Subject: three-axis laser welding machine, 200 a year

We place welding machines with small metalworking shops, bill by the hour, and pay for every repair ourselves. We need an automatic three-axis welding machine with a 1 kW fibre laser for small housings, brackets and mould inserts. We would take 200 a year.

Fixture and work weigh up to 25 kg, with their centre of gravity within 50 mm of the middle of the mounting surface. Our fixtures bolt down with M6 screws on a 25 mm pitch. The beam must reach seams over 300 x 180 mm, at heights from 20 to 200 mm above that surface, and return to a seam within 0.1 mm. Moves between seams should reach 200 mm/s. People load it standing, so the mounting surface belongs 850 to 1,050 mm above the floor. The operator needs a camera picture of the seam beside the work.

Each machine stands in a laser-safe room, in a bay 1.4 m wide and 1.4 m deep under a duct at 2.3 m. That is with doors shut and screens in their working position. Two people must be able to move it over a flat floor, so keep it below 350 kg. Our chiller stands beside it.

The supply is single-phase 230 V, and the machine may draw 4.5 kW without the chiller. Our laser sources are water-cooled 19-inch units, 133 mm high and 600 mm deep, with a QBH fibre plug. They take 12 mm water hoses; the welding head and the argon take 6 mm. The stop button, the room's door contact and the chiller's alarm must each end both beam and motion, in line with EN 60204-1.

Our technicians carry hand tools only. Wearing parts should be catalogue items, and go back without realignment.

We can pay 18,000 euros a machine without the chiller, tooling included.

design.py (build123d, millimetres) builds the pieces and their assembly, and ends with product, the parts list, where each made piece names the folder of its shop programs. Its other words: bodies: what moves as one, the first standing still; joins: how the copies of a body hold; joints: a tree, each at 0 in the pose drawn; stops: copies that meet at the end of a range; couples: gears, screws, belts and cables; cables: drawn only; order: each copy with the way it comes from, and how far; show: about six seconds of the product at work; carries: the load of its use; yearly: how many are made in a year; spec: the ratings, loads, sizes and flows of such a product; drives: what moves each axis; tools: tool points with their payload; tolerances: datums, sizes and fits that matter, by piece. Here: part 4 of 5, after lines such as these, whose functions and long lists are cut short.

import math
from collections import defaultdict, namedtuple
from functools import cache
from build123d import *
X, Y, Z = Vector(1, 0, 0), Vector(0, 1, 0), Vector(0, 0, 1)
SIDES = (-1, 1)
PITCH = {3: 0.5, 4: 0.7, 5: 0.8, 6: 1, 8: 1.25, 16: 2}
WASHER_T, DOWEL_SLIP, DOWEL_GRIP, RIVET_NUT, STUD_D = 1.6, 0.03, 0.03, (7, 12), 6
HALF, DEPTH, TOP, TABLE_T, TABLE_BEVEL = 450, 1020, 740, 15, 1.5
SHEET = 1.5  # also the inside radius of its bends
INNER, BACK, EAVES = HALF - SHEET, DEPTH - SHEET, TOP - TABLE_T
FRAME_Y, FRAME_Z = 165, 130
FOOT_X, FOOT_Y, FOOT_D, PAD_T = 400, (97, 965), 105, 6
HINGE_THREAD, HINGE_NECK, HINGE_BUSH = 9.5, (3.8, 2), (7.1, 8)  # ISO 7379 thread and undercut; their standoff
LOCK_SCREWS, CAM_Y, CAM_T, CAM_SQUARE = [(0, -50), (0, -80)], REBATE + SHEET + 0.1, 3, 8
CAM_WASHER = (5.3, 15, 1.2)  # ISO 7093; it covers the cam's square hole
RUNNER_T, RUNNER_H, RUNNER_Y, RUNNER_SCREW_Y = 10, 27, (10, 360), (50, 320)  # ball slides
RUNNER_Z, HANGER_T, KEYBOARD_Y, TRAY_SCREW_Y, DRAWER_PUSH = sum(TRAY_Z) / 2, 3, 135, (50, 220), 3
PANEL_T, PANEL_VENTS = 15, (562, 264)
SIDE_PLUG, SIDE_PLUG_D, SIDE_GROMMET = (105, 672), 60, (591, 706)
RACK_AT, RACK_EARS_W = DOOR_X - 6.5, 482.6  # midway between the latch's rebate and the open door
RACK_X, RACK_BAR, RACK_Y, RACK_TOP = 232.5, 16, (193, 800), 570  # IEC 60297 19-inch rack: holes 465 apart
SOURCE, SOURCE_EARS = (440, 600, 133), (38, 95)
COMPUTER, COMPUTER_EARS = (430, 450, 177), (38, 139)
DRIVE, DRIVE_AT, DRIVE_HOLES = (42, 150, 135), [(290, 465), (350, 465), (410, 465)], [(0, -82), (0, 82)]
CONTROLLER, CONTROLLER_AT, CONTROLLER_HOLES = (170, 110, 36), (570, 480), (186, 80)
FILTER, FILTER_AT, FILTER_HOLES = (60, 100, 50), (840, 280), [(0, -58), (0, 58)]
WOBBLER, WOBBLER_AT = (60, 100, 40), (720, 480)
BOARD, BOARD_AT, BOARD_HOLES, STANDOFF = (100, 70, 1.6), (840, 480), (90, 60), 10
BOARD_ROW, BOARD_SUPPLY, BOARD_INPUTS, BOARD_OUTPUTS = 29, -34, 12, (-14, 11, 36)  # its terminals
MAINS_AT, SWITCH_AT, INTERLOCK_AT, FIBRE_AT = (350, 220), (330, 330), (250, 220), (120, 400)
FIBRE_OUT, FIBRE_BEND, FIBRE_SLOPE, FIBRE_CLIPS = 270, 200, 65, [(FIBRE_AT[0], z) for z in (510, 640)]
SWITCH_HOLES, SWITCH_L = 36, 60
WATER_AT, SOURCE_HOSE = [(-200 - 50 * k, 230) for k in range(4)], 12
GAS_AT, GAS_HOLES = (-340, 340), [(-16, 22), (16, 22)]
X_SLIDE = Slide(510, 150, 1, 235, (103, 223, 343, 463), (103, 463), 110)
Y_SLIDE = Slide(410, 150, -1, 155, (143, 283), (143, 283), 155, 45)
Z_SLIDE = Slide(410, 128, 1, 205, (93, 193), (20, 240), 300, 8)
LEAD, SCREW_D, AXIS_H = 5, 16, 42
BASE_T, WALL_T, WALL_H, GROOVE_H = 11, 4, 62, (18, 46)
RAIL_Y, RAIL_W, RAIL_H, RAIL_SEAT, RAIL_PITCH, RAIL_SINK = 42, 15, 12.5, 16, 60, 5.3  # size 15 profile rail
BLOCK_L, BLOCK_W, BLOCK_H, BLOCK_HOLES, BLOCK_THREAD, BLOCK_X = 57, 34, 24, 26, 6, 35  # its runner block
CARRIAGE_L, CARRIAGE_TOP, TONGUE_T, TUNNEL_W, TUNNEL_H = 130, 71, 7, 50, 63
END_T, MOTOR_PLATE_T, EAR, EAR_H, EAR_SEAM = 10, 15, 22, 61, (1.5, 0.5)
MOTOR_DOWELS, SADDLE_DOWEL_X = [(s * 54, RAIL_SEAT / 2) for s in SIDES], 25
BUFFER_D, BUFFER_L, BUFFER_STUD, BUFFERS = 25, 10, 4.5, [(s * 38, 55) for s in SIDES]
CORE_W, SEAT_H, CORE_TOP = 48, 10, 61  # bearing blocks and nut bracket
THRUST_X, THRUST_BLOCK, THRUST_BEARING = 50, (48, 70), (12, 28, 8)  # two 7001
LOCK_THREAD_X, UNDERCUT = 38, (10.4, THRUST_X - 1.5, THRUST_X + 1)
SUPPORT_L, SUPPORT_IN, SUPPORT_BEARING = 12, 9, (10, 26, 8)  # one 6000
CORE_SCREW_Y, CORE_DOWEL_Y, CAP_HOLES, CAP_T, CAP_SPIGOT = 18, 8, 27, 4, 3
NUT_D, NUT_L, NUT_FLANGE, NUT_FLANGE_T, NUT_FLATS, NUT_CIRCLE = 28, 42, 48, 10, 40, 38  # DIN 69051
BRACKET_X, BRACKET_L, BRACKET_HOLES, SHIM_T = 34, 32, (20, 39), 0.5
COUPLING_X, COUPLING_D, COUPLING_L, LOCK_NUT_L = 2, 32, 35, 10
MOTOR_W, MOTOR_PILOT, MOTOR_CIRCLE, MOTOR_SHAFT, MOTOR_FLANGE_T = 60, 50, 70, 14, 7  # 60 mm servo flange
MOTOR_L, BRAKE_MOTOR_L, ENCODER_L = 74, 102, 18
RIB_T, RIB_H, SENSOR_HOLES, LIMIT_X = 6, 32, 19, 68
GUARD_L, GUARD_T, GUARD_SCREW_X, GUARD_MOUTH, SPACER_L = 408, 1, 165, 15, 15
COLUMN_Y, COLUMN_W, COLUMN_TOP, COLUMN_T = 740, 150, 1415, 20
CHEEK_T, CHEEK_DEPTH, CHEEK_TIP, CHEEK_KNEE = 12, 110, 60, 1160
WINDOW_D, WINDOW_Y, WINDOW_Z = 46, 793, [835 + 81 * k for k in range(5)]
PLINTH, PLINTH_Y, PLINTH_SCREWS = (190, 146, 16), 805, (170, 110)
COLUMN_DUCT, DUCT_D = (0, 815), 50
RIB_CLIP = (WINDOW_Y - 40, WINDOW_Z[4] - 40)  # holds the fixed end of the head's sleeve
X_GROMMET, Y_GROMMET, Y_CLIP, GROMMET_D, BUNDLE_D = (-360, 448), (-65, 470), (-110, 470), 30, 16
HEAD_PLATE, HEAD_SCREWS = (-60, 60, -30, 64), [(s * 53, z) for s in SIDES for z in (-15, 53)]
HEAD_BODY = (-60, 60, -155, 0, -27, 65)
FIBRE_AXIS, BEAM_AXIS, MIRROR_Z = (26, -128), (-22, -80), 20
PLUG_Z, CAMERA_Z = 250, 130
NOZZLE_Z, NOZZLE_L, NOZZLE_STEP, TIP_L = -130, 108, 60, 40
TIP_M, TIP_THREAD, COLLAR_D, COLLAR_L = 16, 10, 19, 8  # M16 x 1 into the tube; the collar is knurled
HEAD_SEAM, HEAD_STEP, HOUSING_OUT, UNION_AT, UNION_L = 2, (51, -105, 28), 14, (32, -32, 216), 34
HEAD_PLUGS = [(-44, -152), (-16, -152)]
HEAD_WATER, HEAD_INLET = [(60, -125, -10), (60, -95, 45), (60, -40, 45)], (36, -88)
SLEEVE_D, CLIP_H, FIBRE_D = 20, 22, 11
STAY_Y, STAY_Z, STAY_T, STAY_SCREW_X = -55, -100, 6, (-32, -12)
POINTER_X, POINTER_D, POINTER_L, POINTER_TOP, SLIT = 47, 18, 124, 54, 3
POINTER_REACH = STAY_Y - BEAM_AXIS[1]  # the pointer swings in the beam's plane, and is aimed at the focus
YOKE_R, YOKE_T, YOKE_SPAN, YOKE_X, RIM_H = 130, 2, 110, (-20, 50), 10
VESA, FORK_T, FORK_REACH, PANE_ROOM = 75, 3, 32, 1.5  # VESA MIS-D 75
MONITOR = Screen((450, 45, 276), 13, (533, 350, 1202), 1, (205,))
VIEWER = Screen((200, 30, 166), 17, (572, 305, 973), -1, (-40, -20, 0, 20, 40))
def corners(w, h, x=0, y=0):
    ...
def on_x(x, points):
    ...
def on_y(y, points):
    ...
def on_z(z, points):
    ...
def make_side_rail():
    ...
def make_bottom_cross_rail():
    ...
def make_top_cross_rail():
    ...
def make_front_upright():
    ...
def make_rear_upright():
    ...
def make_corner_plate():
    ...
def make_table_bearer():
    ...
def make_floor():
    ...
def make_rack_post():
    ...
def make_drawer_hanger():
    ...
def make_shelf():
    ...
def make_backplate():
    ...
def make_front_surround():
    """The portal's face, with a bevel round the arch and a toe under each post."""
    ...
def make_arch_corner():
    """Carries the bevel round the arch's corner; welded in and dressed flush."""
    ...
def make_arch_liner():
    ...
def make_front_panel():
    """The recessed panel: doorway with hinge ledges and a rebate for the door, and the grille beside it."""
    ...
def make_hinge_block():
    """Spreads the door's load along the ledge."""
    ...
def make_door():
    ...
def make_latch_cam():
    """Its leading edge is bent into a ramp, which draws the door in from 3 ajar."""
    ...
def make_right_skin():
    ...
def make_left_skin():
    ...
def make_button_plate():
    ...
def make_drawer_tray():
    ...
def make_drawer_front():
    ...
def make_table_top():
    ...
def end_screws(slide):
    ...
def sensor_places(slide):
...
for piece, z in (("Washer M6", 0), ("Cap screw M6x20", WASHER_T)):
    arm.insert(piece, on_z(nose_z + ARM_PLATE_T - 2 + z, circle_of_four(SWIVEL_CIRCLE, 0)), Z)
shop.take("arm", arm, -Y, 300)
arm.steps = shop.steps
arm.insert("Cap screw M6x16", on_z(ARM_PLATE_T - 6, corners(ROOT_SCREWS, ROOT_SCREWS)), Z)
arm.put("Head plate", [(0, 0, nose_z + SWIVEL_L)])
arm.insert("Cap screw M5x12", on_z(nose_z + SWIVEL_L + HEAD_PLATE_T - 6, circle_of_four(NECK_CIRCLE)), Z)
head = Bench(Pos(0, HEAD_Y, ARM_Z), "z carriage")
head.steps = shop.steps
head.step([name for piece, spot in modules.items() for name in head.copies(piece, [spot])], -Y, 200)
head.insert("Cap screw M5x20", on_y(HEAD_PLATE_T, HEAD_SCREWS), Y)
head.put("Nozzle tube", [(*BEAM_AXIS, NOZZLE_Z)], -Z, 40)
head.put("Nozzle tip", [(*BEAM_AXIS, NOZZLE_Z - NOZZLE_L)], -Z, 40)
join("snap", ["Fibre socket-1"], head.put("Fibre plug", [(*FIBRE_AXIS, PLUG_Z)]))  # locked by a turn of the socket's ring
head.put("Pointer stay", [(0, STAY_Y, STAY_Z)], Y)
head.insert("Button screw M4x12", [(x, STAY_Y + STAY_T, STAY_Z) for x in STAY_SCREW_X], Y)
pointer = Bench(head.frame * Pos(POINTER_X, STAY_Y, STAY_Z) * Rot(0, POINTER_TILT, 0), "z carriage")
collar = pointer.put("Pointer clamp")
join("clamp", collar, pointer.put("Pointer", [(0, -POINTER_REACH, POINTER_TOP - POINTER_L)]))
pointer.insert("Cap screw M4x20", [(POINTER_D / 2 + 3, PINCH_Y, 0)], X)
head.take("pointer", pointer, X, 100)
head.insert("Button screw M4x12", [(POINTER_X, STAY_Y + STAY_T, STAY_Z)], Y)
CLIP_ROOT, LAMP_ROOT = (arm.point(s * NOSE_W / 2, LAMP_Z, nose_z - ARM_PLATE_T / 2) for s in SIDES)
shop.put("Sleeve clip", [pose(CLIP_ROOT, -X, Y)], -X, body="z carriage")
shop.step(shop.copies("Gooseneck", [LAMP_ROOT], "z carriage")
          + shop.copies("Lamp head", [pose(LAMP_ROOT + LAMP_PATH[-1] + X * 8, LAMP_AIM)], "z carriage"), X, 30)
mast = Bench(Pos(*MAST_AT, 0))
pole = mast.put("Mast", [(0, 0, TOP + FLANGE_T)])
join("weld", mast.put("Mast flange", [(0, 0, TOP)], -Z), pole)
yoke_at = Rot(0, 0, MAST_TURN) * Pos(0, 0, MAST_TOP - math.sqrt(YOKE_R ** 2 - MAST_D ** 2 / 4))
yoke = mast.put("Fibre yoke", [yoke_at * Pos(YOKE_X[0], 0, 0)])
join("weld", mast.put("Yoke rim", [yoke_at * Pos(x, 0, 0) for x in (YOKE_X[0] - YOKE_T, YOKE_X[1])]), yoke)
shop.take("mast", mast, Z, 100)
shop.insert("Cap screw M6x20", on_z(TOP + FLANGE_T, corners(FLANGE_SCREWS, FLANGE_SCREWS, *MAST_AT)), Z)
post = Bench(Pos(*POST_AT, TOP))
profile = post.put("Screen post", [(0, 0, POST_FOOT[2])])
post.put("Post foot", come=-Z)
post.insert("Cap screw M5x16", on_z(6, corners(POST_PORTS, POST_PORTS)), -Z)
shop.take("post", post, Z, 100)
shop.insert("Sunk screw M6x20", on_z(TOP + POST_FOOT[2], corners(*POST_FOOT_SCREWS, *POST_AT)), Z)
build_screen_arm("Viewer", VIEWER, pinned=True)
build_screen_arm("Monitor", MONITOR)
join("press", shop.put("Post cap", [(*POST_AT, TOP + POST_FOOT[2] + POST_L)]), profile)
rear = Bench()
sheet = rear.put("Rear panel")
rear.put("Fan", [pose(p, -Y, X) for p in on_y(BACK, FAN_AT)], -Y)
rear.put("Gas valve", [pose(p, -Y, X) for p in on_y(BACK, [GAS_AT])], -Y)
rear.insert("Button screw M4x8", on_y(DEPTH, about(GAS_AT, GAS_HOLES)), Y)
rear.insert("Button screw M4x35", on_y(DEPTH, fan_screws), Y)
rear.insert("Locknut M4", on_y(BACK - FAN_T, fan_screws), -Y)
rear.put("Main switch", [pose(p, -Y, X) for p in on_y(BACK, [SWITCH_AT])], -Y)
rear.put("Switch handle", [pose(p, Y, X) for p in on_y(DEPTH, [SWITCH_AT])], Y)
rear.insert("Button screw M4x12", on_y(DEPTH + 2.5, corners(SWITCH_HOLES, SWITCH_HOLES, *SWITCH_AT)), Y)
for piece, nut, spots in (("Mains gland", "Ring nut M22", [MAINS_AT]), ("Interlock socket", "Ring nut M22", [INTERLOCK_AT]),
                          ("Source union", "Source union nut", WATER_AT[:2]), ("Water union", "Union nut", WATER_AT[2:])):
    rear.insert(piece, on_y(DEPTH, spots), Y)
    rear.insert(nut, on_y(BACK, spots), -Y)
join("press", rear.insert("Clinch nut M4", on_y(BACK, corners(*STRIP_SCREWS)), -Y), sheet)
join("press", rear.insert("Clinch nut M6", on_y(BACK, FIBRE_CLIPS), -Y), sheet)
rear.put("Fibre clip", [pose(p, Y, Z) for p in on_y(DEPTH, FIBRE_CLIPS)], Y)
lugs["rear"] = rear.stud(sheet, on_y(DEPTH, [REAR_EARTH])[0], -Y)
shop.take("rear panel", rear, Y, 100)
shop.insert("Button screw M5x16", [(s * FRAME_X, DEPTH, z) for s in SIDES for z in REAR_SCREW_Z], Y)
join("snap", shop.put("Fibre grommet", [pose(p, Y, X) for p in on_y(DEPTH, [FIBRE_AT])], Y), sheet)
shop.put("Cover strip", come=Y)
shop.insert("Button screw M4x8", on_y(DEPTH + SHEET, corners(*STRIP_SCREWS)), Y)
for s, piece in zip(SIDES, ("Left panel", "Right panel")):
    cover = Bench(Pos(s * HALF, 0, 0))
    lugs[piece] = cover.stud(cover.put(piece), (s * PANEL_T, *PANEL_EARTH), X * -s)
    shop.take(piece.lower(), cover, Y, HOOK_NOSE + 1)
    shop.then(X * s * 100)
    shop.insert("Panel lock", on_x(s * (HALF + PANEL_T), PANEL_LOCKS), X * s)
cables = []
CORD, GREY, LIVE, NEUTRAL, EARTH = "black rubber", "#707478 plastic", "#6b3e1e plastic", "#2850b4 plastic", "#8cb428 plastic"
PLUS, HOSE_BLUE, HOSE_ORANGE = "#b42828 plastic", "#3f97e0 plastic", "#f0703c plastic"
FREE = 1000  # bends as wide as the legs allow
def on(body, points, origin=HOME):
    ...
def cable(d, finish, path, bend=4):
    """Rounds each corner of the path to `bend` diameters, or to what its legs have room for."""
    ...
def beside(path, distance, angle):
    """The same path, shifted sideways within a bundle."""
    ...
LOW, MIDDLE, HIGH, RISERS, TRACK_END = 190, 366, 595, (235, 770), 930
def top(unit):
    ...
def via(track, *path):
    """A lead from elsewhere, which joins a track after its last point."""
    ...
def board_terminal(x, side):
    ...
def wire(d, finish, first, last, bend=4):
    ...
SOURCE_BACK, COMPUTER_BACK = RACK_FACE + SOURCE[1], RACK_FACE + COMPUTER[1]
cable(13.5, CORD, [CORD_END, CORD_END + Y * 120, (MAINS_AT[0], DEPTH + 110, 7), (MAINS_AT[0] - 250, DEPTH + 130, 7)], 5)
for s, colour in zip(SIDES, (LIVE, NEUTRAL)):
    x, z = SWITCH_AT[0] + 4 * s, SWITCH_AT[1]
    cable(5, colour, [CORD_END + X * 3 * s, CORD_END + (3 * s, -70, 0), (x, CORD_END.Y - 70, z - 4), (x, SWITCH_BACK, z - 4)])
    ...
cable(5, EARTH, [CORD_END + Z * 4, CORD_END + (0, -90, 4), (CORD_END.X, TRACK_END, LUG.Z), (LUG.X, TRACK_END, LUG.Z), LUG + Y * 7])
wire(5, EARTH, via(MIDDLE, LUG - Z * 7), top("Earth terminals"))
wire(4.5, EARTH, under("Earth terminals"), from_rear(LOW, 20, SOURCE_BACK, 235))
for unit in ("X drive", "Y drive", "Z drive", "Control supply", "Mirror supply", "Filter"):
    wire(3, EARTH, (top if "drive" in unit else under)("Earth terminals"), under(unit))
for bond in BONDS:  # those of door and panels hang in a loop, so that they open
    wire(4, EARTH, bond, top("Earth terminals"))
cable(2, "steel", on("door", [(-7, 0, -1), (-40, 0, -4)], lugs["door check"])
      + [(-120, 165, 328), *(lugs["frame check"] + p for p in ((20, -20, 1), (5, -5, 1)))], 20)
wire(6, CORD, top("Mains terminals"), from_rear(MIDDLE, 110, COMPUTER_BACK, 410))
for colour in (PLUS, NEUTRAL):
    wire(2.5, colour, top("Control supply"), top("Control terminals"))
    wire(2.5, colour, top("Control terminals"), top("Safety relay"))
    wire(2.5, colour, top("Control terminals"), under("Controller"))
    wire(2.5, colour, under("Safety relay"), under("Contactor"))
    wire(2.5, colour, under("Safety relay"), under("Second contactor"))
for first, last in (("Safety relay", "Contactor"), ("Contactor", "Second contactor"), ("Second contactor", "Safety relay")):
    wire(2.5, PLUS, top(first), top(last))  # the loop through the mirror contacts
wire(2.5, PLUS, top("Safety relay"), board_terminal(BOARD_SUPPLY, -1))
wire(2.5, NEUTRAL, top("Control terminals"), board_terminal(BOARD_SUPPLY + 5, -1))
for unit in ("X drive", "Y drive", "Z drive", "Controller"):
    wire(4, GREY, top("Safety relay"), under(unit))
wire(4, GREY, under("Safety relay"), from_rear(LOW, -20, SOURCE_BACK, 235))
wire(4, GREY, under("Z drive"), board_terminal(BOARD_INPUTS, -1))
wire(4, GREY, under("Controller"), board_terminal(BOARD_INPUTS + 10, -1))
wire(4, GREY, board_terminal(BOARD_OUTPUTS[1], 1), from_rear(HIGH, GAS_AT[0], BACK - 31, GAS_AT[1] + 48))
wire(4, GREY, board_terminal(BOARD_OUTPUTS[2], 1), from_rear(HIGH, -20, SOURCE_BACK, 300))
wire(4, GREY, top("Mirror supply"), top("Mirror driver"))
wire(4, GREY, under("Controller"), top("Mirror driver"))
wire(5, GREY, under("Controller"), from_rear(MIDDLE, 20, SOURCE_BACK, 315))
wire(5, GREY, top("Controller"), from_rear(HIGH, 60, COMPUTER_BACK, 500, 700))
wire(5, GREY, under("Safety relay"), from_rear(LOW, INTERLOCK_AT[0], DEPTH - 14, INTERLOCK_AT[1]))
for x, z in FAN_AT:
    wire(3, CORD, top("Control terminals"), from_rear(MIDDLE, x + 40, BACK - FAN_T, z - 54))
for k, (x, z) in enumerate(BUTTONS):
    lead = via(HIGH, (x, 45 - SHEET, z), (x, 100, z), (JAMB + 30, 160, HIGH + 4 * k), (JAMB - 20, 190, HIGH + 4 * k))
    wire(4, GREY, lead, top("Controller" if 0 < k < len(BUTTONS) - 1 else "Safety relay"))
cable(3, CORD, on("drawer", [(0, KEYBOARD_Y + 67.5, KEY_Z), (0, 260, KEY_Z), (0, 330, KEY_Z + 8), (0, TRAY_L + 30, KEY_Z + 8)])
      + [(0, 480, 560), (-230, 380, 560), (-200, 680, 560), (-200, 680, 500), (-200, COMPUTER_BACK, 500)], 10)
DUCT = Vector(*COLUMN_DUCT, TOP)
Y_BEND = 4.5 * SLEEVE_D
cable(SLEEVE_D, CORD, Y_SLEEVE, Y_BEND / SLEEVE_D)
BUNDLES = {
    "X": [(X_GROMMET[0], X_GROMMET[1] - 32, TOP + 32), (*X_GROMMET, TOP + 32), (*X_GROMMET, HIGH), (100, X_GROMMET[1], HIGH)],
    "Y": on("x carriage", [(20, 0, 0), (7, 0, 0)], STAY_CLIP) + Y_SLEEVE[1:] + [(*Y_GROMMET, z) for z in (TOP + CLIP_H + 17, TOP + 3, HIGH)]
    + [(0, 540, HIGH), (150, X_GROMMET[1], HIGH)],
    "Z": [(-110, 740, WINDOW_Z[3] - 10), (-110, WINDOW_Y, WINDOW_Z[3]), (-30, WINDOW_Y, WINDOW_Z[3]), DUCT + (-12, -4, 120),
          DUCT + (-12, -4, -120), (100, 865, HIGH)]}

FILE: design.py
for axis, slide, unit in (("X", X_SLIDE, x_slide), ("Y", Y_SLIDE, y_slide), ("Z", Z_SLIDE, z_slide)):
    back, channel = -MOTOR_PLATE_T - (BRAKE_MOTOR_L if axis == "Z" else MOTOR_L), slide.width / 2 + RIB_T + 7
    socket = MOTOR_W / 2 + 10
    leads = [(6, top(f"{axis} drive"), [(back + 12, socket, AXIS_H), (back + 12, socket + 24, AXIS_H)]),
             (5, top(f"{axis} drive"), [(back - 7, socket, AXIS_H), (back - 7, socket + 24, AXIS_H)])]
    leads += [(3, top("Controller"), [(x, channel, RIB_H - 8), *((run, channel, 11.5 - 3 * k) for run in (x, x - 15, -40))])
              for k, x in enumerate(sensor_places(slide))]
    if axis == "Z":
        leads.append((4, board_terminal(BOARD_OUTPUTS[0], 1), [(back + 17, socket, AXIS_H + 5), (back + 17, socket + 24, AXIS_H + 5)]))
    if axis == "Y":  # this slide rides on rails, so it has an earth wire of its own
        y, z = end_screws(slide)[-1]
        bond = on(unit.body, [unit.point(-MOTOR_PLATE_T - x, slide.side * y, z) for x in (0, 40)])
        wire(3, EARTH, via(HIGH, *bond, *BUNDLES[axis]), top("Earth terminals"), 21)
    for k, (d, end, start) in enumerate(leads):
        start = on(unit.body, [unit.point(x, slide.side * y, z) for x, y, z in start])
        wire(d, CORD, via(HIGH, *start, *beside(BUNDLES[axis], 5, 360 * k / len(leads))), end, (Y_BEND if axis == "Y" else 24) / d)
    wire(5, GREY, top("Controller"), top(f"{axis} drive"))

# Screens: supply and video of each come in through the side grommet
PORT = Vector(HALF, *SIDE_GROMMET)
SCREEN_LEADS = [(603, 380, 840), (614, 405, 675), (535, 510, 712), PORT + X * 50, PORT - X * 20, PORT + (-60, 0, -3),
                PORT + (-150, 0, -3), PORT + (-190, 0, -90)]
screen_leads = []
for k, (body, screen) in enumerate([("monitor screen", MONITOR)] * 2 + [("viewer screen", VIEWER)] * 2):
    _, t, h = screen.size
    x, z = (100, 92, 20, -55)[k], -0.33 * h
    screen_leads.append(on(body, [(x, t, z), (x, t + 30, z), (x, t + 35, z - (75 if x < 0 else 50))], screen.at)
                        + beside(SCREEN_LEADS, 4.5, 90 * k))
wire(6, CORD, via(HIGH, *screen_leads[0]), top("Mains terminals"), 12)
cable(6, CORD, screen_leads[1] + [(0, 690, HIGH + 20), (0, 690, 500), (0, COMPUTER_BACK, 500)], 12)
wire(4, CORD, via(HIGH, *screen_leads[2]), top("Control terminals"), 18)

# Head: everything but the fibre runs in one sleeve, which hangs in a loop for the Z travel
CLIP = CLIP_ROOT - X * CLIP_H
SLEEVE_END = Vector(RACK_AT - RACK_X - 6, RACK_Y[1], RACK_TOP + CLIP_H)
ANCHOR, TAIL = Vector(-COLUMN_W / 2 - CLIP_H, *RIB_CLIP), 60
SLEEVE = on("z carriage", [(0, -6, 0), (0, 105, 0), (4, 125, -130)], CLIP) + [
    (-50, 549, 1052), ANCHOR - (0, 62, 62), ANCHOR + (0, 50, 50), ANCHOR + (132, 52, 50), DUCT + (8, 4, 200),
    (8, DUCT.Y + 4, SLEEVE_END.Z), SLEEVE_END + X * 60, SLEEVE_END]
cable(SLEEVE_D, CORD, SLEEVE, 3.2)
for body, at, way in cables[-1]["through"][2:5]:
    shop.steps.append({"put": shop.copies("Cable tie", [pose(at, way)], body), "in_place": "tied"})
sleeved = []


def from_head(*points):
    """From a point of the head, through the sleeve."""
    sleeved.append(beside(SLEEVE, 6, 40 * len(sleeved)))
    mouth, *inside, tail = sleeved[-1]
    return on("z carriage", [head.point(*p) for p in points] + [mouth.at - Y * 35]) + inside + [tail.at - X * TAIL]


def to_rear(x, z, y):
    """From the sleeve's end to a fitting in the rear panel."""
    return [(x, TRACK_END - 15, HIGH - 40), (x, TRACK_END - 15, z), (x, y, z)]


def to_track(path):
    """The leads climb from the sleeve's mouth, so that no drop runs along them."""
    return via(HIGH, *path, *[(x, RACK_Y[1] + 75, HIGH + 30) for x in (SLEEVE_END.X - TAIL, 100)])


for k, (x, y) in enumerate(HEAD_PLUGS):
    path = from_head((x, y, 105), (x, y, 160 + 8 * k), (-100 - 8 * k, y + 25, 160 + 8 * k), (-100 - 8 * k, -90, 50), (-78, -10, 25))
    wire(6, CORD, to_track(path), top("Mirror driver"), 10)
camera = [from_head((BEAM_AXIS[0] + 10 * s, BEAM_AXIS[1], CAMERA_Z + 60), (BEAM_AXIS[0] + 10 * s, BEAM_AXIS[1], 235),
                    (-75, -85, 235 + 6 * s), (-90, -80, 120), (-76, -10, 35)) for s in SIDES]
wire(3, CORD, to_track(camera[0]), top("Control terminals"), 23)
cable(3, CORD, camera[1] + [(SLEEVE_END.X - TAIL, RACK_Y[1] - 75, HIGH + 30)] + screen_leads[3][::-1], 23)
POINTER_END = [tuple(pointer.point(0, -POINTER_REACH, POINTER_TOP + k) - head.point(*HOME)) for k in (0, 14)]
wire(3, CORD, to_track(from_head(*POINTER_END, (60, 25, -40), (-55, 20, -42))), top("Control terminals"), 23)
lamp = LAMP_ROOT + (4, 0, 6) - head.point(*HOME)
wire(3, CORD, to_track(from_head(tuple(lamp), tuple(lamp + Z * 50), (-55, 30, 75))), top("Control terminals"), 23)
NIPPLE, (fx, fy) = PLUG_Z + 53, FIBRE_AXIS
cable(6, HOSE_BLUE, from_head((fx - 20, fy, NIPPLE), (fx - 42, fy, NIPPLE), (-60, -84, NIPPLE + 40), (-25, -45, 200), (-60, 10, 80))
      + to_rear(*WATER_AT[2], DEPTH - 14), 12)
ports, union = [Vector(p) + (8, 0, 5) for p in HEAD_WATER], Vector(UNION_AT)
head.put("Hose union", [pose(union, Y)], X)
for colour, path in (
        (HOSE_BLUE, [(fx + 20, fy, NIPPLE), (fx + 49, fy, NIPPLE), (fx + 36, -60, NIPPLE + 12), union - Y * 55, union - Y]),
        (HOSE_ORANGE, [union + Y, union + Y * 42, (78, -20, 140), ports[2] + Z * 25, ports[2]]),
        (HOSE_ORANGE, [ports[0], ports[0] + Z * 30, (84, -70, 185), (*HEAD_INLET, 175), (*HEAD_INLET, HEAD_BODY[5] + 12)])):
    cable(6, colour, on("z carriage", path, head.point(*HOME)), FREE)
cable(6, HOSE_ORANGE, from_head(ports[1], ports[1] + Z * 40, (55, -105, 180), (60, -40, 180), (55, -15, 85), (-50, 20, 80))
      + to_rear(*WATER_AT[3], DEPTH - 14), 12)
gas = Vector(BEAM_AXIS[0] - 35, BEAM_AXIS[1], NOZZLE_Z + 5.5)
cable(6, HOSE_BLUE, from_head(gas, gas - X * 25, (-82, -95, -80), (-74, -150, -20), (-72, -130, 60), (-70, -20, 40))
      + to_rear(*GAS_AT, BACK - 48), 12)
for x, z in WATER_AT[:2]:
    cable(SOURCE_HOSE, HOSE_BLUE, [(x, DEPTH - 14, z), (x, TRACK_END, z), (x, SOURCE_BACK + 60, z + 30), (x, SOURCE_BACK, z + 30)], 12)

# The fibre: out of the source, up behind the mast, five and a half turns over the yoke, and down into the head
COILS = [(215, 240), (190, 235), (225, 230), (180, 215), (205, 225), (170, 200)]  # half width and half height of each turn
coil = []
for k, (wide, tall) in enumerate(COILS):
    for angle in range(0, 360 if k < len(COILS) - 1 else 180, 30):
        sin, cos = math.sin(math.radians(angle)), math.cos(math.radians(angle))
        along_yoke = YOKE_X[1] - 5 - FIBRE_D * (k + angle / 360) + 15 * (1 - sin)
        coil.append((mast.frame * yoke_at * Pos(along_yoke, wide * cos + 18 * (1 - sin), YOKE_R + YOKE_T + 21 + tall * (sin - 1))).position)
outlet = Vector(FIBRE_AT[0], DEPTH - SHEET / 2, FIBRE_AT[1])
climb = [(outlet.X, SOURCE_BACK, FIBRE_OUT), outlet - FIBRE_WAY * (outlet.Z - FIBRE_OUT) / FIBRE_WAY.Z,
         outlet + FIBRE_WAY * (CLIP_H + SHEET / 2) / FIBRE_WAY.Y, (outlet.X, DEPTH + CLIP_H, 680), (150, 1060, 800), (90, 1065, 1230)]
dip = [(8, 754, 1690), (-70, 603, 1650), (-135, 446, 1740)]
loop = on("z carriage", [(-53, 321, 1905), (2, 266, 1833), *(head.point(*FIBRE_AXIS, PLUG_Z + z) for z in (191, 146))])
cable(FIBRE_D, "#f5d800 plastic", climb + coil + dip + loop, FIBRE_BEND / FIBRE_D)

# ---------------------------------------------------------------- Pieces: made ones by material and finish, then bought ones

DARK, WHITE, BLACK, RED = "#3a4046 paint", "#ecedee paint", "#16191d paint", "#e8222a paint"
SILVER, WINE, GREEN = "aluminium", "#82203a anodised aluminium", "#5f9e3c anodised aluminium"
MADE = {
    ("mild steel S235", DARK): ["Side rail", "Bottom cross rail", "Top cross rail", "Front upright", "Rear upright", "Corner plate",
                                "Table bearer", "Rack post", "Drawer hanger", "Arch corner", "Hinge block"],
    ("steel DC01", DARK): ["Floor", "Left skin", "Right skin", "Front surround", "Arch liner", "Front panel"],
    ("steel DC01", WHITE): ["Door", "Left panel", "Right panel", "Rear panel", "Cover strip", "Fibre yoke", "Yoke rim"],
    ("steel DC01", RED): ["Drawer tray", "Drawer front"],
    ("steel DC01", BLACK): ["Screen fork"],
    ("galvanised steel DX51D", "zinc steel"): ["Shelf", "Backplate"],
    ("stainless steel 304", "stainless steel"): ["Button plate", "Sensor flag", "Latch cam", "Nut shim"],
    ("mild steel S235", BLACK): ["Column foot", "Column plate", "Left rib", "Right rib"],
    ("mild steel S235", WHITE): ["Mast", "Mast flange"],
    ("aluminium 6063-T6", SILVER): ["X base", "Y base", "Z base", "X cover", "Y cover", "Z cover", "Table saddle", "Z saddle",
                                    "Head arm", "Screen post"],
    ("aluminium 6061-T6", WINE): ["X end plate", "Y end plate", "Z end plate", "Table motor plate", "Z motor plate"],
    ("aluminium 6061-T6", SILVER): ["Table top", "Table carriage", "Z carriage", "Thrust block", "Support block", "Bearing cap",
                                    "Nut bracket", "Work plate", "Arm root plate", "Arm nose plate", "Head swivel", "Head plate",
                                    "Nozzle tube", "Pointer clamp", "Post foot", "Arm bracket", "Arm bar", "Arm link"],
    ("aluminium 5052-H32", SILVER): ["Sensor cover", "Pointer stay", "Cable stay"],
    ("copper", "copper"): ["Nozzle tip"],
    ("FR4", "green plastic"): ["Relay board"]}
pieces = {name: {"folder": name.lower().replace(" ", "_"), "material": material, "finish": finish}
          for (material, finish), names in MADE.items() for name in names}


def threads(d, spots, way, length, male=False, pitch=None):
    return [{"male": male, "d": d, "pitch": pitch or PITCH[d], "from": p, "to": Vector(p) + way * length} for p in spots]


def buy(what, parts):
    """parts: name -> (material, finish, grams) and, where it has any, its threads."""
    for name, (material, finish, grams, *cut) in parts.items():
        pieces[name] = {"bought": what, "material": material, "finish": finish, "grams": grams, **({"threads": cut[0]} if cut else {})}


pieces["Nozzle tube"]["threads"] = (threads(30, [(0, 0, 10)], -Z, 7, True, 1.5)
                                    + threads(TIP_M, [(0, 0, -NOZZLE_L)], Z, TIP_THREAD + 2, pitch=1))
pieces["Nozzle tip"]["threads"] = threads(TIP_M, [(0, 0, TIP_THREAD)], -Z, TIP_THREAD - 2, True, 1)
# The screws of the slides, arm, head, door and drawer go in with medium thread lock. Earth points are masked in coating.
SCREW_NORMS = {"Cap screw": "ISO4762", "Button screw": "ISO7380", "Sunk screw": "ISO10642"}
for name in places:
    kind, _, size = name.rpartition(" ")
    if kind in SCREW_NORMS:
        pieces[name] = {"bought": f"{SCREW_NORMS[kind]} {size}", "finish": "zinc steel"}
for name, norm in {
        "Nut M16": "ISO4032 M16", "Nut M6": "ISO4032 M6", "Locknut M8": "ISO7040 M8", "Clinch nut M5": "CLINCH M5",
        "Clinch nut M6": "CLINCH M6", "Standoff": f"STANDOFF M3x{STANDOFF}", "Earth stud": "STUD M6x12", "Dowel 4x12": "ISO2338 4x12",
        "Dowel 6x20": "ISO2338 6x20", "Nylon washer M6": "NYLON M6", "Friction washer": "NYLON M8", "E-clip": "DIN6799 7",
        "Clinch nut M3": "CLINCH M3", "Clinch nut M4": "CLINCH M4", "Locknut M4": "ISO10511 M4", "Washer M6": "ISO7089 M6",
        "Washer M8": "ISO7089 M8", "Support bearing inner ring": "BEARING 6000", "Support bearing outer ring": "BEARING 6000"}.items():
    pieces[name] = {"bought": norm}
pieces["Hinge standoff"] = {"bought": f"STANDOFF M5x{HINGE_BUSH[1]}"}
pieces["Door pad"] = {"bought": "FOOT 10x3", "material": "rubber", "finish": "black rubber"}
pieces["Panel stud"] = {"bought": "STUD M6x12", "finish": WHITE}  # its flush head is coated with the panel

STEEL, BRIGHT, ALLOY = ("steel", "steel"), ("steel", "chrome"), ("aluminium", SILVER)
PLASTIC, RUBBER, GLASS = ("PA6", "black plastic"), ("rubber", "black rubber"), ("glass", "clear")
for size, slide in (("Long", X_SLIDE), ("Short", Y_SLIDE)):
    buy(f"ball screw 16 x 5 C7, {slide.length - 24} long, ends machined, with flange nut DIN 69051", {
        f"{size} ball screw": (*STEEL, round(1.35 * slide.length)), f"{size} ball nut": (*STEEL, 190)})
    pieces[f"{size} ball screw"]["threads"] = threads(12, [(0, 0, LOCK_THREAD_X)], Z, UNDERCUT[1] - LOCK_THREAD_X, True, 1)
    buy(f"profile rail guide size 15 (EG15), {slide.length - 10} long, with two sealed blocks", {
        f"{size} rail": (*STEEL, round(1.25 * (slide.length - 10))),
        f"{size} rail block": (*STEEL, 150, threads(4, on_z(BLOCK_H, corners(BLOCK_HOLES, BLOCK_HOLES)), -Z, BLOCK_THREAD))})
SERVO = "AC servo motor 230 V 200 W 0.64 N m 3000 rpm, flange 60, 17-bit encoder"
for name, what, grams in (("Servo motor", SERVO, 620), ("Brake motor", SERVO + ", holding brake 24 V 1.3 N m", 1050)):
    buy(what, {f"{name} stator": (*ALLOY, grams), f"{name} rotor": (*STEEL, 250), f"{name} encoder": (*PLASTIC, 50)})
buy("angular contact ball bearing 7001, 12 x 28 x 8, sealed, matched for pairs", {
    "Thrust bearing inner ring": (*STEEL, 7), "Thrust bearing outer ring": (*STEEL, 16)})
buy("bearing lock nut M12 x 1", {"Lock nut": (*STEEL, 9, threads(12, [HOME], Z, LOCK_NUT_L, pitch=1))})
buy("double disc coupling 32 x 35 with clamp hubs, bores 14 and 10, 4 N m", {"Coupling": (*ALLOY, 60)})
buy(f"rubber buffer {BUFFER_D} x {BUFFER_L} with stud M4", {"Rubber buffer": (*RUBBER, 11, threads(4, [HOME], -Z, BUFFER_STUD, True))})
buy("slotted optical home and limit switch 24 V, 5 mm gap", {"Slot sensor": (*PLASTIC, 4)})
for name, metal, m, length, grams in (("Spacer", "brass", 3, SPACER_L, 3), ("Stop post", "steel", 4, Y_SLIDE.spare, 19),
                                      ("Short stop post", "steel", 4, Z_SLIDE.spare, 3)):
    buy(f"{metal} hexagon spacer M{m} x {length}, male and female", {
        name: (metal, metal, grams, threads(m, [HOME], -Z, BUFFER_STUD, True) + threads(m, [(0, 0, length)], -Z, 6))})
buy("knurled blind rivet nut M5, flush rim, for a 3 mm wall", {"Rivet nut": ("steel", "zinc steel", 2, threads(5, [(0, 0, -5)], -Z, 7))})
buy("eye M6, swaged on the door's 2 mm steel check cord", {"Cord eye": (*STEEL, 1)})
buy("swivel castor 75 mm, 150 kg", {"Caster plate": (*BRIGHT, 200), "Caster fork": (*BRIGHT, 320), "Caster wheel": (*PLASTIC, 150)})
buy("levelling foot 105 mm, stem M16", {
    "Levelling foot": (*BRIGHT, 750, threads(16, [(0, 0, 58)], Z, FRAME_Z - 33, True)), "Foot pad": ("rubber", "#c8784a rubber", 60)})
buy("swing handle cabinet lock with key, quarter turn", {
    "Lock case": ("zinc", "black paint", 150, threads(4, on_y(14, LOCK_SCREWS), -Y, 9)), "Lock barrel": (*BRIGHT, 10),
    "Keys": (*BRIGHT, 17),
    "Lock handle": ("zinc", "black paint", 90, threads(5, [(0, CAM_Y + CAM_T - 0.3, 0)], -Y, 11.7))})
buy("shoulder screw ISO 7379, 6 x 12, M5", {
    "Hinge screw": (*STEEL, 7, threads(5, [(0, 0, -HINGE_NECK[1])], -Z, HINGE_THREAD - HINGE_NECK[1], True))})
buy("large washer ISO 7093, 5.3 x 15 x 1.2", {"Cam washer": ("steel", "zinc steel", 1.5)})
buy("fixing strap of the cabinet lock", {"Lock strap": ("steel", "zinc steel", 45)})
buy("panel screw lock with key slot, M6", {"Panel lock": (*BRIGHT, 35, threads(6, [(0, 0, -PANEL_T)], -Z, 8, True))})
buy("ball drawer slide 27 x 350, 20 kg, push to open", {
    "Drawer runner": ("steel", "zinc steel", 170, threads(4, [(0, y, 0) for y in RUNNER_SCREW_Y], -X, 3)),
    "Drawer slider": ("steel", "zinc steel", 130, threads(4, [(-RUNNER_T, y, 0) for y in TRAY_SCREW_Y], X, 6))})
buy("USB keyboard with touch pad", {"Keyboard": ("ABS", "black plastic", 600)})
M22 = threads(22, [HOME], -Z, 14, True, 1.5)
for name, what, colour in (("Emergency stop", "emergency stop button 22 mm, 40 mm head, twist release, 2 NC 24 V", "#e23a2e"),
                           ("Red button", "push button 22 mm, red, 1 NC 24 V", "#c01820"),
                           ("Green button", "push button 22 mm, green, 1 NO 24 V", "#1fa564")):
    buy(what, {f"{name} switch": (*BRIGHT, 45, M22), f"{name} cap": ("PC", f"{colour} plastic", 5)})
buy("knurled ring nut M22 x 1.5", {"Ring nut M22": (*PLASTIC, 3, threads(22, [HOME], Z, 7, pitch=1.5))})
buy("rotary main switch 2 poles 230 V 32 A, front mounting 36 x 36", {
    "Main switch": ("PA6 V0", "grey plastic", 160, threads(4, on_z(0, corners(SWITCH_HOLES, SWITCH_HOLES)), Z, 10))})
buy("padlockable handle 64 x 64 for the main switch", {"Switch handle": ("PA6", "#c01820 plastic", 35)})
buy("cable gland M22 x 1.5 with strain relief", {"Mains gland": (*PLASTIC, 15, M22)})
buy("panel socket 6 poles 24 V for chiller alarm and room door", {"Interlock socket": (*BRIGHT, 30, M22)})
buy("push-in bulkhead union for 6 mm hose", {"Water union": ("brass", "chrome", 25, threads(14, [HOME], -Z, 14, True, 1))})
buy("push-in straight union for 6 mm hose", {"Hose union": (*PLASTIC, 5)})
buy("push-in bulkhead union for 12 mm hose", {"Source union": ("brass", "chrome", 70, M22)})
buy("bulkhead nut M22 x 1.5", {"Source union nut": ("brass", "chrome", 11, threads(22, [HOME], Z, 5, pitch=1.5))})
buy("bulkhead nut M14 x 1", {"Union nut": ("brass", "chrome", 4, threads(14, [HOME], Z, 4, pitch=1))})
buy("axial fan 120 x 25, 24 V 4 W", {"Fan": (*PLASTIC, 180)})
buy("argon solenoid valve 24 V 5 W with flow regulator", {"Gas valve": ("brass", "brass", 380, threads(4, on_z(0, GAS_HOLES), Z, 9))})
buy("blanking plug for a 60 mm hole", {"Blanking plug": ("PP", "#dcdcdc plastic", 12)})
buy("grommet for a 24 mm hole", {"Side grommet": (*RUBBER, 3)})
buy("split membrane grommet for a 50 mm hole in sheet", {"Fibre grommet": (*RUBBER, 8)})
buy("split grommet for a 30 mm hole in 15 mm plate, bore 16", {"Table grommet": (*RUBBER, 14)})
buy("split grommet for a 46 mm hole in 12 mm plate, bore 16", {"Rib grommet": (*RUBBER, 32)})

buy("grommet for a 46 mm hole in 12 mm plate, bore 41", {"Sleeve grommet": (*RUBBER, 9)})
buy("cable tie 4.8 mm", {"Cable tie": ("PA6", "white plastic", 1)})
buy("rubber bush for a 50 mm hole, 31 long", {"Duct grommet": (*RUBBER, 21)})
buy("fibre laser source 1 kW 1080 nm, water cooled, 230 V 3300 W, 19 inch 3U", {"Laser source": ("steel", WHITE, 35000)})
buy("industrial computer 230 V 250 W, 19 inch 4U", {"Computer": ("steel", BLACK, 12000)})
for name, what, finish, grams in (
        ("Servo drive", "AC servo drive 230 V 200 W, 5 A peak, step and direction, safe torque off, dynamic brake", "black", 900),
        ("Motion controller", "four-axis laser welding controller 24 V 12 W, Ethernet", "#2d5c8c", 650),
        ("Mains filter", "mains filter 230 V 30 A", "#b8bcc0", 550),
        ("Mirror driver", "galvanometer driver +-15 V 30 W", "black", 300),
        ("Contactor", "contactor 230 V 32 A with mirror contact, coil 24 V with suppressor", "#d8d8d0", 420),
        ("Safety relay", "safety relay 24 V, two channels, monitored reset, 8 NO and 1 NC", "#e8c020", 430),
        ("Control supply", "power supply 230 V to 24 V 5 A 120 W, fused", "#b8bcc0", 600),
        ("Control terminals", "distribution block 24 V, 2 x 16 ways", "#3060b0", 90),
        ("Mirror supply", "power supply 230 V to +-15 V 2 A 60 W, fused", "#b8bcc0", 400),
        ("Mains terminals", "terminal block 230 V 41 A, with a 4 A fuse for each of four branches", "grey", 160),
        ("Earth terminals", "earth terminal block, 20 ways to 6 mm2", "#8cb428", 180),
        ("Drive breaker", "circuit breaker 1 pole and neutral 230 V C10", "#d8d8d0", 120),
        ("Breaker", "residual-current circuit breaker (RCBO) 2 poles 230 V C25, 30 mA type F", "#d8d8d0", 240)):
    buy(what, {name: ("PC V0", f"{finish} plastic", grams)})
buy("DIN rail 35 x 7.5", {"DIN rail": ("steel", "zinc steel", 160)})
buy("ring terminal M6 for 6 mm2", {"Earth lug": ("copper", "copper", 1)})
buy("slot nut M6 for slot 8", {"Slot nut": ("steel", "zinc steel", 12, threads(6, [HOME], -Z, 6.5))})
buy("hinged clip for a 20 mm sleeve, stud M6", {"Sleeve clip": (*PLASTIC, 5, threads(6, [HOME], -Z, 9, True))})
buy("hinged clip for a 16 mm bundle, stud M6", {"Cable clip": (*PLASTIC, 4, threads(6, [HOME], -Z, 9, True))})
buy("hinged clip for an 11 mm cable, stud M6", {"Fibre clip": (*PLASTIC, 3, threads(6, [HOME], -Z, 9, True))})
buy("end cap for a 45 x 45 profile", {"Post cap": (*PLASTIC, 9)})
for name, what, screen, colour, grams in (("Monitor", "computer monitor 19.5 inch 230 V 20 W", MONITOR, "#0a3a86", 1800),
                                          ("Viewer", "camera monitor 8 inch 24 V 6 W", VIEWER, "#050506", 450)):
    buy(f"{what}, VESA 75", {f"{name} case": ("ABS", "black plastic", grams, threads(4, on_y(screen.size[1], corners(VESA, VESA)), -Y, 9)),
                             f"{name} panel": ("glass", f"{colour} plastic", grams // 2)})
buy("wobble laser welding head 2 kW, QBH, focal lengths 100 and 250, with coaxial camera", {
    "Head body": (*ALLOY, 1750, threads(5, on_y(0, HEAD_SCREWS), -Y, 12)),
    "Socket cap": ("aluminium", GREEN, 15), "Fibre socket": ("stainless steel", "stainless steel", 250),
    "Socket ring": ("aluminium", "#8fcfc8 anodised aluminium", 100), "Collimator tube": (*ALLOY, 100), "Upper window": (*GLASS, 8),
    "Collimator cell": ("aluminium", GREEN, 190), "Collimating lens": (*GLASS, 6), "Fold mirror": (*GLASS, 7),
    "Wobble mirror": (*GLASS, 7), "Wobble galvanometer": (*STEEL, 110), "Camera barrel": ("aluminium", "black paint", 70),
    "Camera": (*ALLOY, 140), "Focusing lens": (*GLASS, 6), "Window drawer": ("aluminium", GREEN, 60), "Lower window": (*GLASS, 8),
    "Focus cell": (*ALLOY, 280, threads(4, [(x - BEAM_AXIS[0], 25, STAY_Z - HEAD_BODY[4]) for x in STAY_SCREW_X], -Y, 9)),
    "Gas ring": (*ALLOY, 55, threads(30, [HOME], Z, 9, pitch=1.5))})
buy("QBH fibre plug, water cooled, on the source's fibre", {"Fibre plug": ("stainless steel", "stainless steel", 300)})
buy("red crosshair pointer 18 mm, 24 V 1 W", {"Pointer": ("aluminium", "black paint", 70)})
buy("gooseneck LED lamp 24 V 3 W, stud M6", {
    "Gooseneck": (*BRIGHT, 130, threads(6, [HOME], -X, 9, True)), "Lamp head": ("aluminium", "black paint", 40)})


def held(datums, bores=(), pins=(), faces=()):
    """A drawing's close sizes: bores on the screw's axis, holes for 4 mm dowels, and seating faces."""
    return {"general": "ISO 2768-mK", "datums": datums,
            "features": [{"at": (1, 0, AXIS_H), "d": d, "size": "H7", "position": 0.05, "ra": 0.8} for d in bores]
            + [{"at": at, "d": d, "position": 0.06} for at, d in pins] + [{"at": at, "place": 0.04} for at in faces]}


# These keep a motor within 0.08 of its screw's axis, 0.2 at the very worst; the double disc coupling takes that.
tolerances = {"Thrust block": held([(0, 0, SEAT_H)], [THRUST_BEARING[1]]), "Support block": held([(0, 0, SEAT_H)], [SUPPORT_BEARING[1]]),
              "Nut bracket": held([(0, 0, TUNNEL_H - SHIM_T)], [NUT_D])}
for name in ("Table motor plate", "Z motor plate"):
    tolerances[name] = held([(0, 0, SEAT_H)], [MOTOR_PILOT], [((1, *MOTOR_DOWELS[0]), 4 + DOWEL_SLIP)])
for name, slide in (("X base", X_SLIDE), ("Y base", Y_SLIDE), ("Z base", Z_SLIDE)):
    seats = [(5, s * RAIL_Y, RAIL_SEAT) for s in SIDES] + [(x, 0, SEAT_H) for x in core_places(slide)]
    holes = on_x(1, MOTOR_DOWELS) + [(x, s * CORE_DOWEL_Y, SEAT_H / 2) for x in core_places(slide) for s in SIDES]
    tolerances[name] = held([seats[0], (0, 0, BASE_T / 2)], pins=[(at, 4 - DOWEL_GRIP) for at in holes], faces=seats[1:])


def placed(shape, name):
    return [place * shape for place in places[name]]


if __name__ == "__main__":
    assembly = Compound(children=[
        *placed(make_side_rail(), "Side rail"),  # Side rail
        *placed(make_bottom_cross_rail(), "Bottom cross rail"),  # Bottom cross rail
        *placed(make_corner_plate(), "Corner plate"),  # Corner plate
        *placed(make_floor(), "Floor"),  # Floor
        *placed(make_rack_post(), "Rack post"),  # Rack post
        *placed(make_front_upright(), "Front upright"),  # Front upright
        *placed(make_rear_upright(), "Rear upright"),  # Rear upright
        *placed(make_top_cross_rail(), "Top cross rail"),  # Top cross rail
        *placed(make_table_bearer(), "Table bearer"),  # Table bearer
        *placed(make_drawer_hanger(), "Drawer hanger"),  # Drawer hanger
        *placed(make_left_skin(), "Left skin"),  # Left skin
        *placed(make_clinch_nut(6), "Clinch nut M6"),  # Clinch nut M6
        *placed(make_right_skin(), "Right skin"),  # Right skin
        *placed(make_front_surround(), "Front surround"),  # Front surround
        *placed(make_clinch_nut(3), "Clinch nut M3"),  # Clinch nut M3
        *placed(make_arch_corner(), "Arch corner"),  # Arch corner
        *placed(make_arch_liner(), "Arch liner"),  # Arch liner
        *placed(make_front_panel(), "Front panel"),  # Front panel
        *placed(make_hinge_block(), "Hinge block"),  # Hinge block
        *placed(make_caster_plate(), "Caster plate"),  # Caster plate
        *placed(make_caster_fork(), "Caster fork"),  # Caster fork
        *placed(make_caster_wheel(), "Caster wheel"),  # Caster wheel
        *placed(make_cap_screw(6, 12), "Cap screw M6x12"),  # Cap screw M6x12
        *placed(make_foot(), "Levelling foot"),  # Levelling foot
        *placed(make_ring(0, FOOT_D - 5, PAD_T), "Foot pad"),  # Foot pad
        *placed(make_nut(16, 24, 14.8), "Nut M16"),  # Nut M16
        *placed(make_rivet_nut(), "Rivet nut"),  # Rivet nut
        *placed(make_blanking_plug(), "Blanking plug"),  # Blanking plug
        *placed(make_grommet(24, SHEET, BUNDLE_D), "Side grommet"),  # Side grommet
        *placed(make_button_plate(), "Button plate"),  # Button plate
        *placed(make_button_screw(3, 6), "Button screw M3x6"),  # Button screw M3x6
        *placed(make_bezel(), "Emergency stop switch"),  # Emergency stop switch
        *placed(make_stop_cap(), "Emergency stop cap"),  # Emergency stop cap
        *placed(make_bezel(), "Red button switch"),  # Red button switch
        *placed(make_button_cap(), "Red button cap"),  # Red button cap
        *placed(make_bezel(), "Green button switch"),  # Green button switch
        *placed(make_button_cap(), "Green button cap"),  # Green button cap
        *placed(make_ring(22, 29, 7), "Ring nut M22"),  # Ring nut M22
        *placed(make_shelf(), "Shelf"),  # Shelf
        *placed(make_clinch_nut(5), "Clinch nut M5"),  # Clinch nut M5
        *placed(make_cap_screw(5, 25), "Cap screw M5x25"),  # Cap screw M5x25
        *placed(make_backplate(), "Backplate"),  # Backplate
        *placed(make_ring(3, 4.2, STANDOFF), "Standoff"),  # Standoff
        *placed(make_ring(0, STUD_D, 12), "Earth stud"),  # Earth stud
        *placed(make_clinch_nut(4), "Clinch nut M4"),  # Clinch nut M4
        *placed(make_ring(6.4, 14, 1), "Earth lug"),  # Earth lug
        *placed(make_nut(6, 10, 5.2), "Nut M6"),  # Nut M6
        *placed(make_cased_unit(DRIVE, DRIVE_HOLES), "Servo drive"),  # Servo drive
        *placed(make_cased_unit(CONTROLLER, corners(*CONTROLLER_HOLES)), "Motion controller"),  # Motion controller
        *placed(make_cased_unit(FILTER, FILTER_HOLES), "Mains filter"),  # Mains filter
        *placed(make_cased_unit(WOBBLER, FILTER_HOLES), "Mirror driver"),  # Mirror driver
        *placed(make_button_screw(4, 8), "Button screw M4x8"),  # Button screw M4x8
        *placed(make_din_rail(), "DIN rail"),  # DIN rail
        *placed(make_button_screw(4, 6), "Button screw M4x6"),  # Button screw M4x6
        *placed(make_din_unit("Breaker"), "Breaker"),  # Breaker
        *placed(make_din_unit("Mains terminals"), "Mains terminals"),  # Mains terminals
        *placed(make_din_unit("Earth terminals"), "Earth terminals"),  # Earth terminals
        *placed(make_din_unit("Mirror supply"), "Mirror supply"),  # Mirror supply
        *placed(make_din_unit("Control terminals"), "Control terminals"),  # Control terminals
        *placed(make_din_unit("Control supply"), "Control supply"),  # Control supply
        *placed(make_din_unit("Safety relay"), "Safety relay"),  # Safety relay
        *placed(make_din_unit("Contactor"), "Contactor"),  # Contactor
        *placed(make_din_unit("Drive breaker"), "Drive breaker"),  # Drive breaker
        *placed(make_relay_board(), "Relay board"),  # Relay board
        *placed(make_button_screw(5, 10), "Button screw M5x10"),  # Button screw M5x10
        *placed(make_clip(SLEEVE_D), "Sleeve clip"),  # Sleeve clip
        *placed(make_ring(6.4, 14, 1), "Cord eye"),  # Cord eye
        *placed(make_cap_screw(6, 10), "Cap screw M6x10"),  # Cap screw M6x10
        *placed(make_rack_unit(SOURCE, SOURCE_EARS), "Laser source"),  # Laser source
        *placed(make_rack_unit(COMPUTER, COMPUTER_EARS), "Computer"),  # Computer
        *placed(make_door(), "Door"),  # Door
        *placed(make_ring(5, *HINGE_BUSH), "Hinge standoff"),  # Hinge standoff
        *placed(make_ring(0, STUD_D, 12), "Panel stud"),  # Panel stud
        *placed(make_lock_case(), "Lock case"),  # Lock case
        *placed(make_lock_barrel(), "Lock barrel"),  # Lock barrel
        *placed(make_keys(), "Keys"),  # Keys
        *placed(make_lock_handle(), "Lock handle"),  # Lock handle
        *placed(make_lock_strap(), "Lock strap"),  # Lock strap
        *placed(make_latch_cam(), "Latch cam"),  # Latch cam
        *placed(make_ring(*CAM_WASHER), "Cam washer"),  # Cam washer
        *placed(make_door_pad(), "Door pad"),  # Door pad
        *placed(make_ring(6.4, 12, WASHER_T), "Nylon washer M6"),  # Nylon washer M6
        *placed(make_shoulder_screw(), "Hinge screw"),  # Hinge screw
        *placed(make_drawer_runner(), "Drawer runner"),  # Drawer runner
        *placed(make_drawer_slider(), "Drawer slider"),  # Drawer slider
        *placed(make_drawer_tray(), "Drawer tray"),  # Drawer tray
        *placed(make_drawer_front(), "Drawer front"),  # Drawer front
        *placed(make_keyboard(), "Keyboard"),  # Keyboard
        *placed(make_table_top(), "Table top"),  # Table top
        *placed(make_dowel(6, 20), "Dowel 6x20"),  # Dowel 6x20
        *placed(make_clip(BUNDLE_D), "Cable clip"),  # Cable clip
        *placed(make_sunk_screw(8, 25), "Sunk screw M8x25"),  # Sunk screw M8x25
        *placed(make_grommet(GROMMET_D, TABLE_T, BUNDLE_D), "Table grommet"),  # Table grommet
        *placed(make_ball_screw(X_SLIDE), "Long ball screw"),  # Long ball screw
        *placed(make_ball_nut(), "Long ball nut"),  # Long ball nut
        *placed(make_nut_bracket(), "Nut bracket"),  # Nut bracket
        *placed(make_cap_screw(5, 20), "Cap screw M5x20"),  # Cap screw M5x20
        *placed(make_thrust_block(), "Thrust block"),  # Thrust block
        *placed(make_support_block(), "Support block"),  # Support block
        *placed(make_inner_ring(*THRUST_BEARING), "Thrust bearing inner ring"),  # Thrust bearing inner ring
        *placed(make_outer_ring(*THRUST_BEARING), "Thrust bearing outer ring"),  # Thrust bearing outer ring
        *placed(make_inner_ring(*SUPPORT_BEARING), "Support bearing inner ring"),  # Support bearing inner ring
        *placed(make_outer_ring(*SUPPORT_BEARING), "Support bearing outer ring"),  # Support bearing outer ring
        *placed(make_lock_nut(), "Lock nut"),  # Lock nut
        *placed(make_bearing_cap(), "Bearing cap"),  # Bearing cap
        *placed(make_cap_screw(3, 10), "Cap screw M3x10"),  # Cap screw M3x10
        *placed(make_e_clip(), "E-clip"),  # E-clip
        *placed(make_coupling(), "Coupling"),  # Coupling
        *placed(make_x_base(), "X base"),  # X base
        *placed(make_rail(X_SLIDE), "Long rail"),  # Long rail
        *placed(make_cap_screw(4, 16), "Cap screw M4x16"),  # Cap screw M4x16
        *placed(make_runner_block(), "Long rail block"),  # Long rail block
        *placed(make_dowel(4, 12), "Dowel 4x12"),  # Dowel 4x12
        *placed(make_cap_screw(5, 12), "Cap screw M5x12"),  # Cap screw M5x12
        *placed(make_nut_shim(), "Nut shim"),  # Nut shim
        *placed(make_table_carriage(), "Table carriage"),  # Table carriage
        *placed(make_cap_screw(4, 30), "Cap screw M4x30"),  # Cap screw M4x30
        *placed(make_cap_screw(4, 12), "Cap screw M4x12"),  # Cap screw M4x12
        *placed(make_table_motor_plate(), "Table motor plate"),  # Table motor plate
        *placed(make_buffer(), "Rubber buffer"),  # Rubber buffer
        *placed(make_cap_screw(4, 20), "Cap screw M4x20"),  # Cap screw M4x20
        *placed(make_x_end_plate(), "X end plate"),  # X end plate
        *placed(make_motor(MOTOR_L), "Servo motor stator"),  # Servo motor stator
        *placed(make_rotor(MOTOR_L), "Servo motor rotor"),  # Servo motor rotor
        *placed(make_encoder(), "Servo motor encoder"),  # Servo motor encoder
        *placed(make_sensor(), "Slot sensor"),  # Slot sensor
        *placed(make_button_screw(3, 8), "Button screw M3x8"),  # Button screw M3x8
        *placed(make_cap_screw(6, 25), "Cap screw M6x25"),  # Cap screw M6x25
        *placed(make_x_cover(), "X cover"),  # X cover
        *placed(make_table_saddle(), "Table saddle"),  # Table saddle
        *placed(make_sensor_flag(), "Sensor flag"),  # Sensor flag
        *placed(make_spacer(3, 5.5, SPACER_L), "Spacer"),  # Spacer
        *placed(make_sensor_cover(), "Sensor cover"),  # Sensor cover
        *placed(make_ball_screw(Y_SLIDE), "Short ball screw"),  # Short ball screw
        *placed(make_ball_nut(), "Short ball nut"),  # Short ball nut
        *placed(make_y_base(), "Y base"),  # Y base
        *placed(make_rail(Y_SLIDE), "Short rail"),  # Short rail
        *placed(make_runner_block(), "Short rail block"),  # Short rail block
        *placed(make_spacer(4, 8, Y_SLIDE.spare), "Stop post"),  # Stop post
        *placed(make_y_end_plate(), "Y end plate"),  # Y end plate
        *placed(make_cable_stay(), "Cable stay"),  # Cable stay
        *placed(make_y_cover(), "Y cover"),  # Y cover
        *placed(make_work_plate(), "Work plate"),  # Work plate
        *placed(make_sunk_screw(6, 20), "Sunk screw M6x20"),  # Sunk screw M6x20
        *placed(make_column_plate(), "Column plate"),  # Column plate
        *placed(make_left_rib(), "Left rib"),  # Left rib
        *placed(make_right_rib(), "Right rib"),  # Right rib
        *placed(make_column_foot(), "Column foot"),  # Column foot
        *placed(make_cap_screw(8, 20), "Cap screw M8x20"),  # Cap screw M8x20
        *placed(make_cap_screw(6, 20), "Cap screw M6x20"),  # Cap screw M6x20
        *placed(make_grommet(WINDOW_D, CHEEK_T, BUNDLE_D), "Rib grommet"),  # Rib grommet
        *placed(make_grommet(WINDOW_D, CHEEK_T, WINDOW_D - 5), "Sleeve grommet"),  # Sleeve grommet
        *placed(make_cap_screw(8, 30), "Cap screw M8x30"),  # Cap screw M8x30
        *placed(make_grommet(DUCT_D, PLINTH[2] + TABLE_T, DUCT_D - 6), "Duct grommet"),  # Duct grommet
        *placed(make_z_base(), "Z base"),  # Z base
        *placed(make_z_carriage(), "Z carriage"),  # Z carriage
        *placed(make_cap_screw(4, 10), "Cap screw M4x10"),  # Cap screw M4x10
        *placed(make_z_motor_plate(), "Z motor plate"),  # Z motor plate
        *placed(make_spacer(4, 8, Z_SLIDE.spare), "Short stop post"),  # Short stop post
        *placed(make_z_end_plate(), "Z end plate"),  # Z end plate
        *placed(make_motor(BRAKE_MOTOR_L), "Brake motor stator"),  # Brake motor stator
        *placed(make_rotor(BRAKE_MOTOR_L), "Brake motor rotor"),  # Brake motor rotor
        *placed(make_encoder(), "Brake motor encoder"),  # Brake motor encoder
        *placed(make_z_cover(), "Z cover"),  # Z cover
        *placed(make_z_saddle(), "Z saddle"),  # Z saddle
        *placed(make_head_arm(), "Head arm"),  # Head arm
        *placed(make_arm_root_plate(), "Arm root plate"),  # Arm root plate
        *placed(make_arm_nose_plate(), "Arm nose plate"),  # Arm nose plate
        *placed(make_head_swivel(), "Head swivel"),  # Head swivel
        *placed(make_ring(6.4, 12, WASHER_T), "Washer M6"),  # Washer M6
        *placed(make_cap_screw(6, 16), "Cap screw M6x16"),  # Cap screw M6x16
        *placed(make_head_plate(), "Head plate"),  # Head plate
        *placed(make_head_body(), "Head body"),  # Head body
        *placed(make_round((9, 0), (19, 0), (17, 7), (13, 10), (9, 10)), "Socket cap"),  # Socket cap
        *placed(make_fibre_socket(), "Fibre socket"),  # Fibre socket
        *placed(make_ring(18, 43, 36), "Socket ring"),  # Socket ring

        *placed(make_collimator(), "Collimator tube"),  # Collimator tube
        *placed(make_ring(0, 30, 5), "Upper window"),  # Upper window
        *placed(make_collimator_cell(), "Collimator cell"),  # Collimator cell
        *placed(make_lens(), "Collimating lens"),  # Collimating lens
        *placed(make_mirror(), "Fold mirror"),  # Fold mirror
        *placed(make_mirror(), "Wobble mirror"),  # Wobble mirror
        *placed(make_ring(0, 22, 50), "Wobble galvanometer"),  # Wobble galvanometer
        *placed(make_camera_barrel(), "Camera barrel"),  # Camera barrel
        *placed(make_camera(), "Camera"),  # Camera
        *placed(make_focus_cell(), "Focus cell"),  # Focus cell
        *placed(make_lens(), "Focusing lens"),  # Focusing lens
        *placed(make_window_drawer(), "Window drawer"),  # Window drawer
        *placed(make_ring(0, 30, 4), "Lower window"),  # Lower window
        *placed(make_gas_ring(), "Gas ring"),  # Gas ring
        *placed(make_nozzle_tube(), "Nozzle tube"),  # Nozzle tube
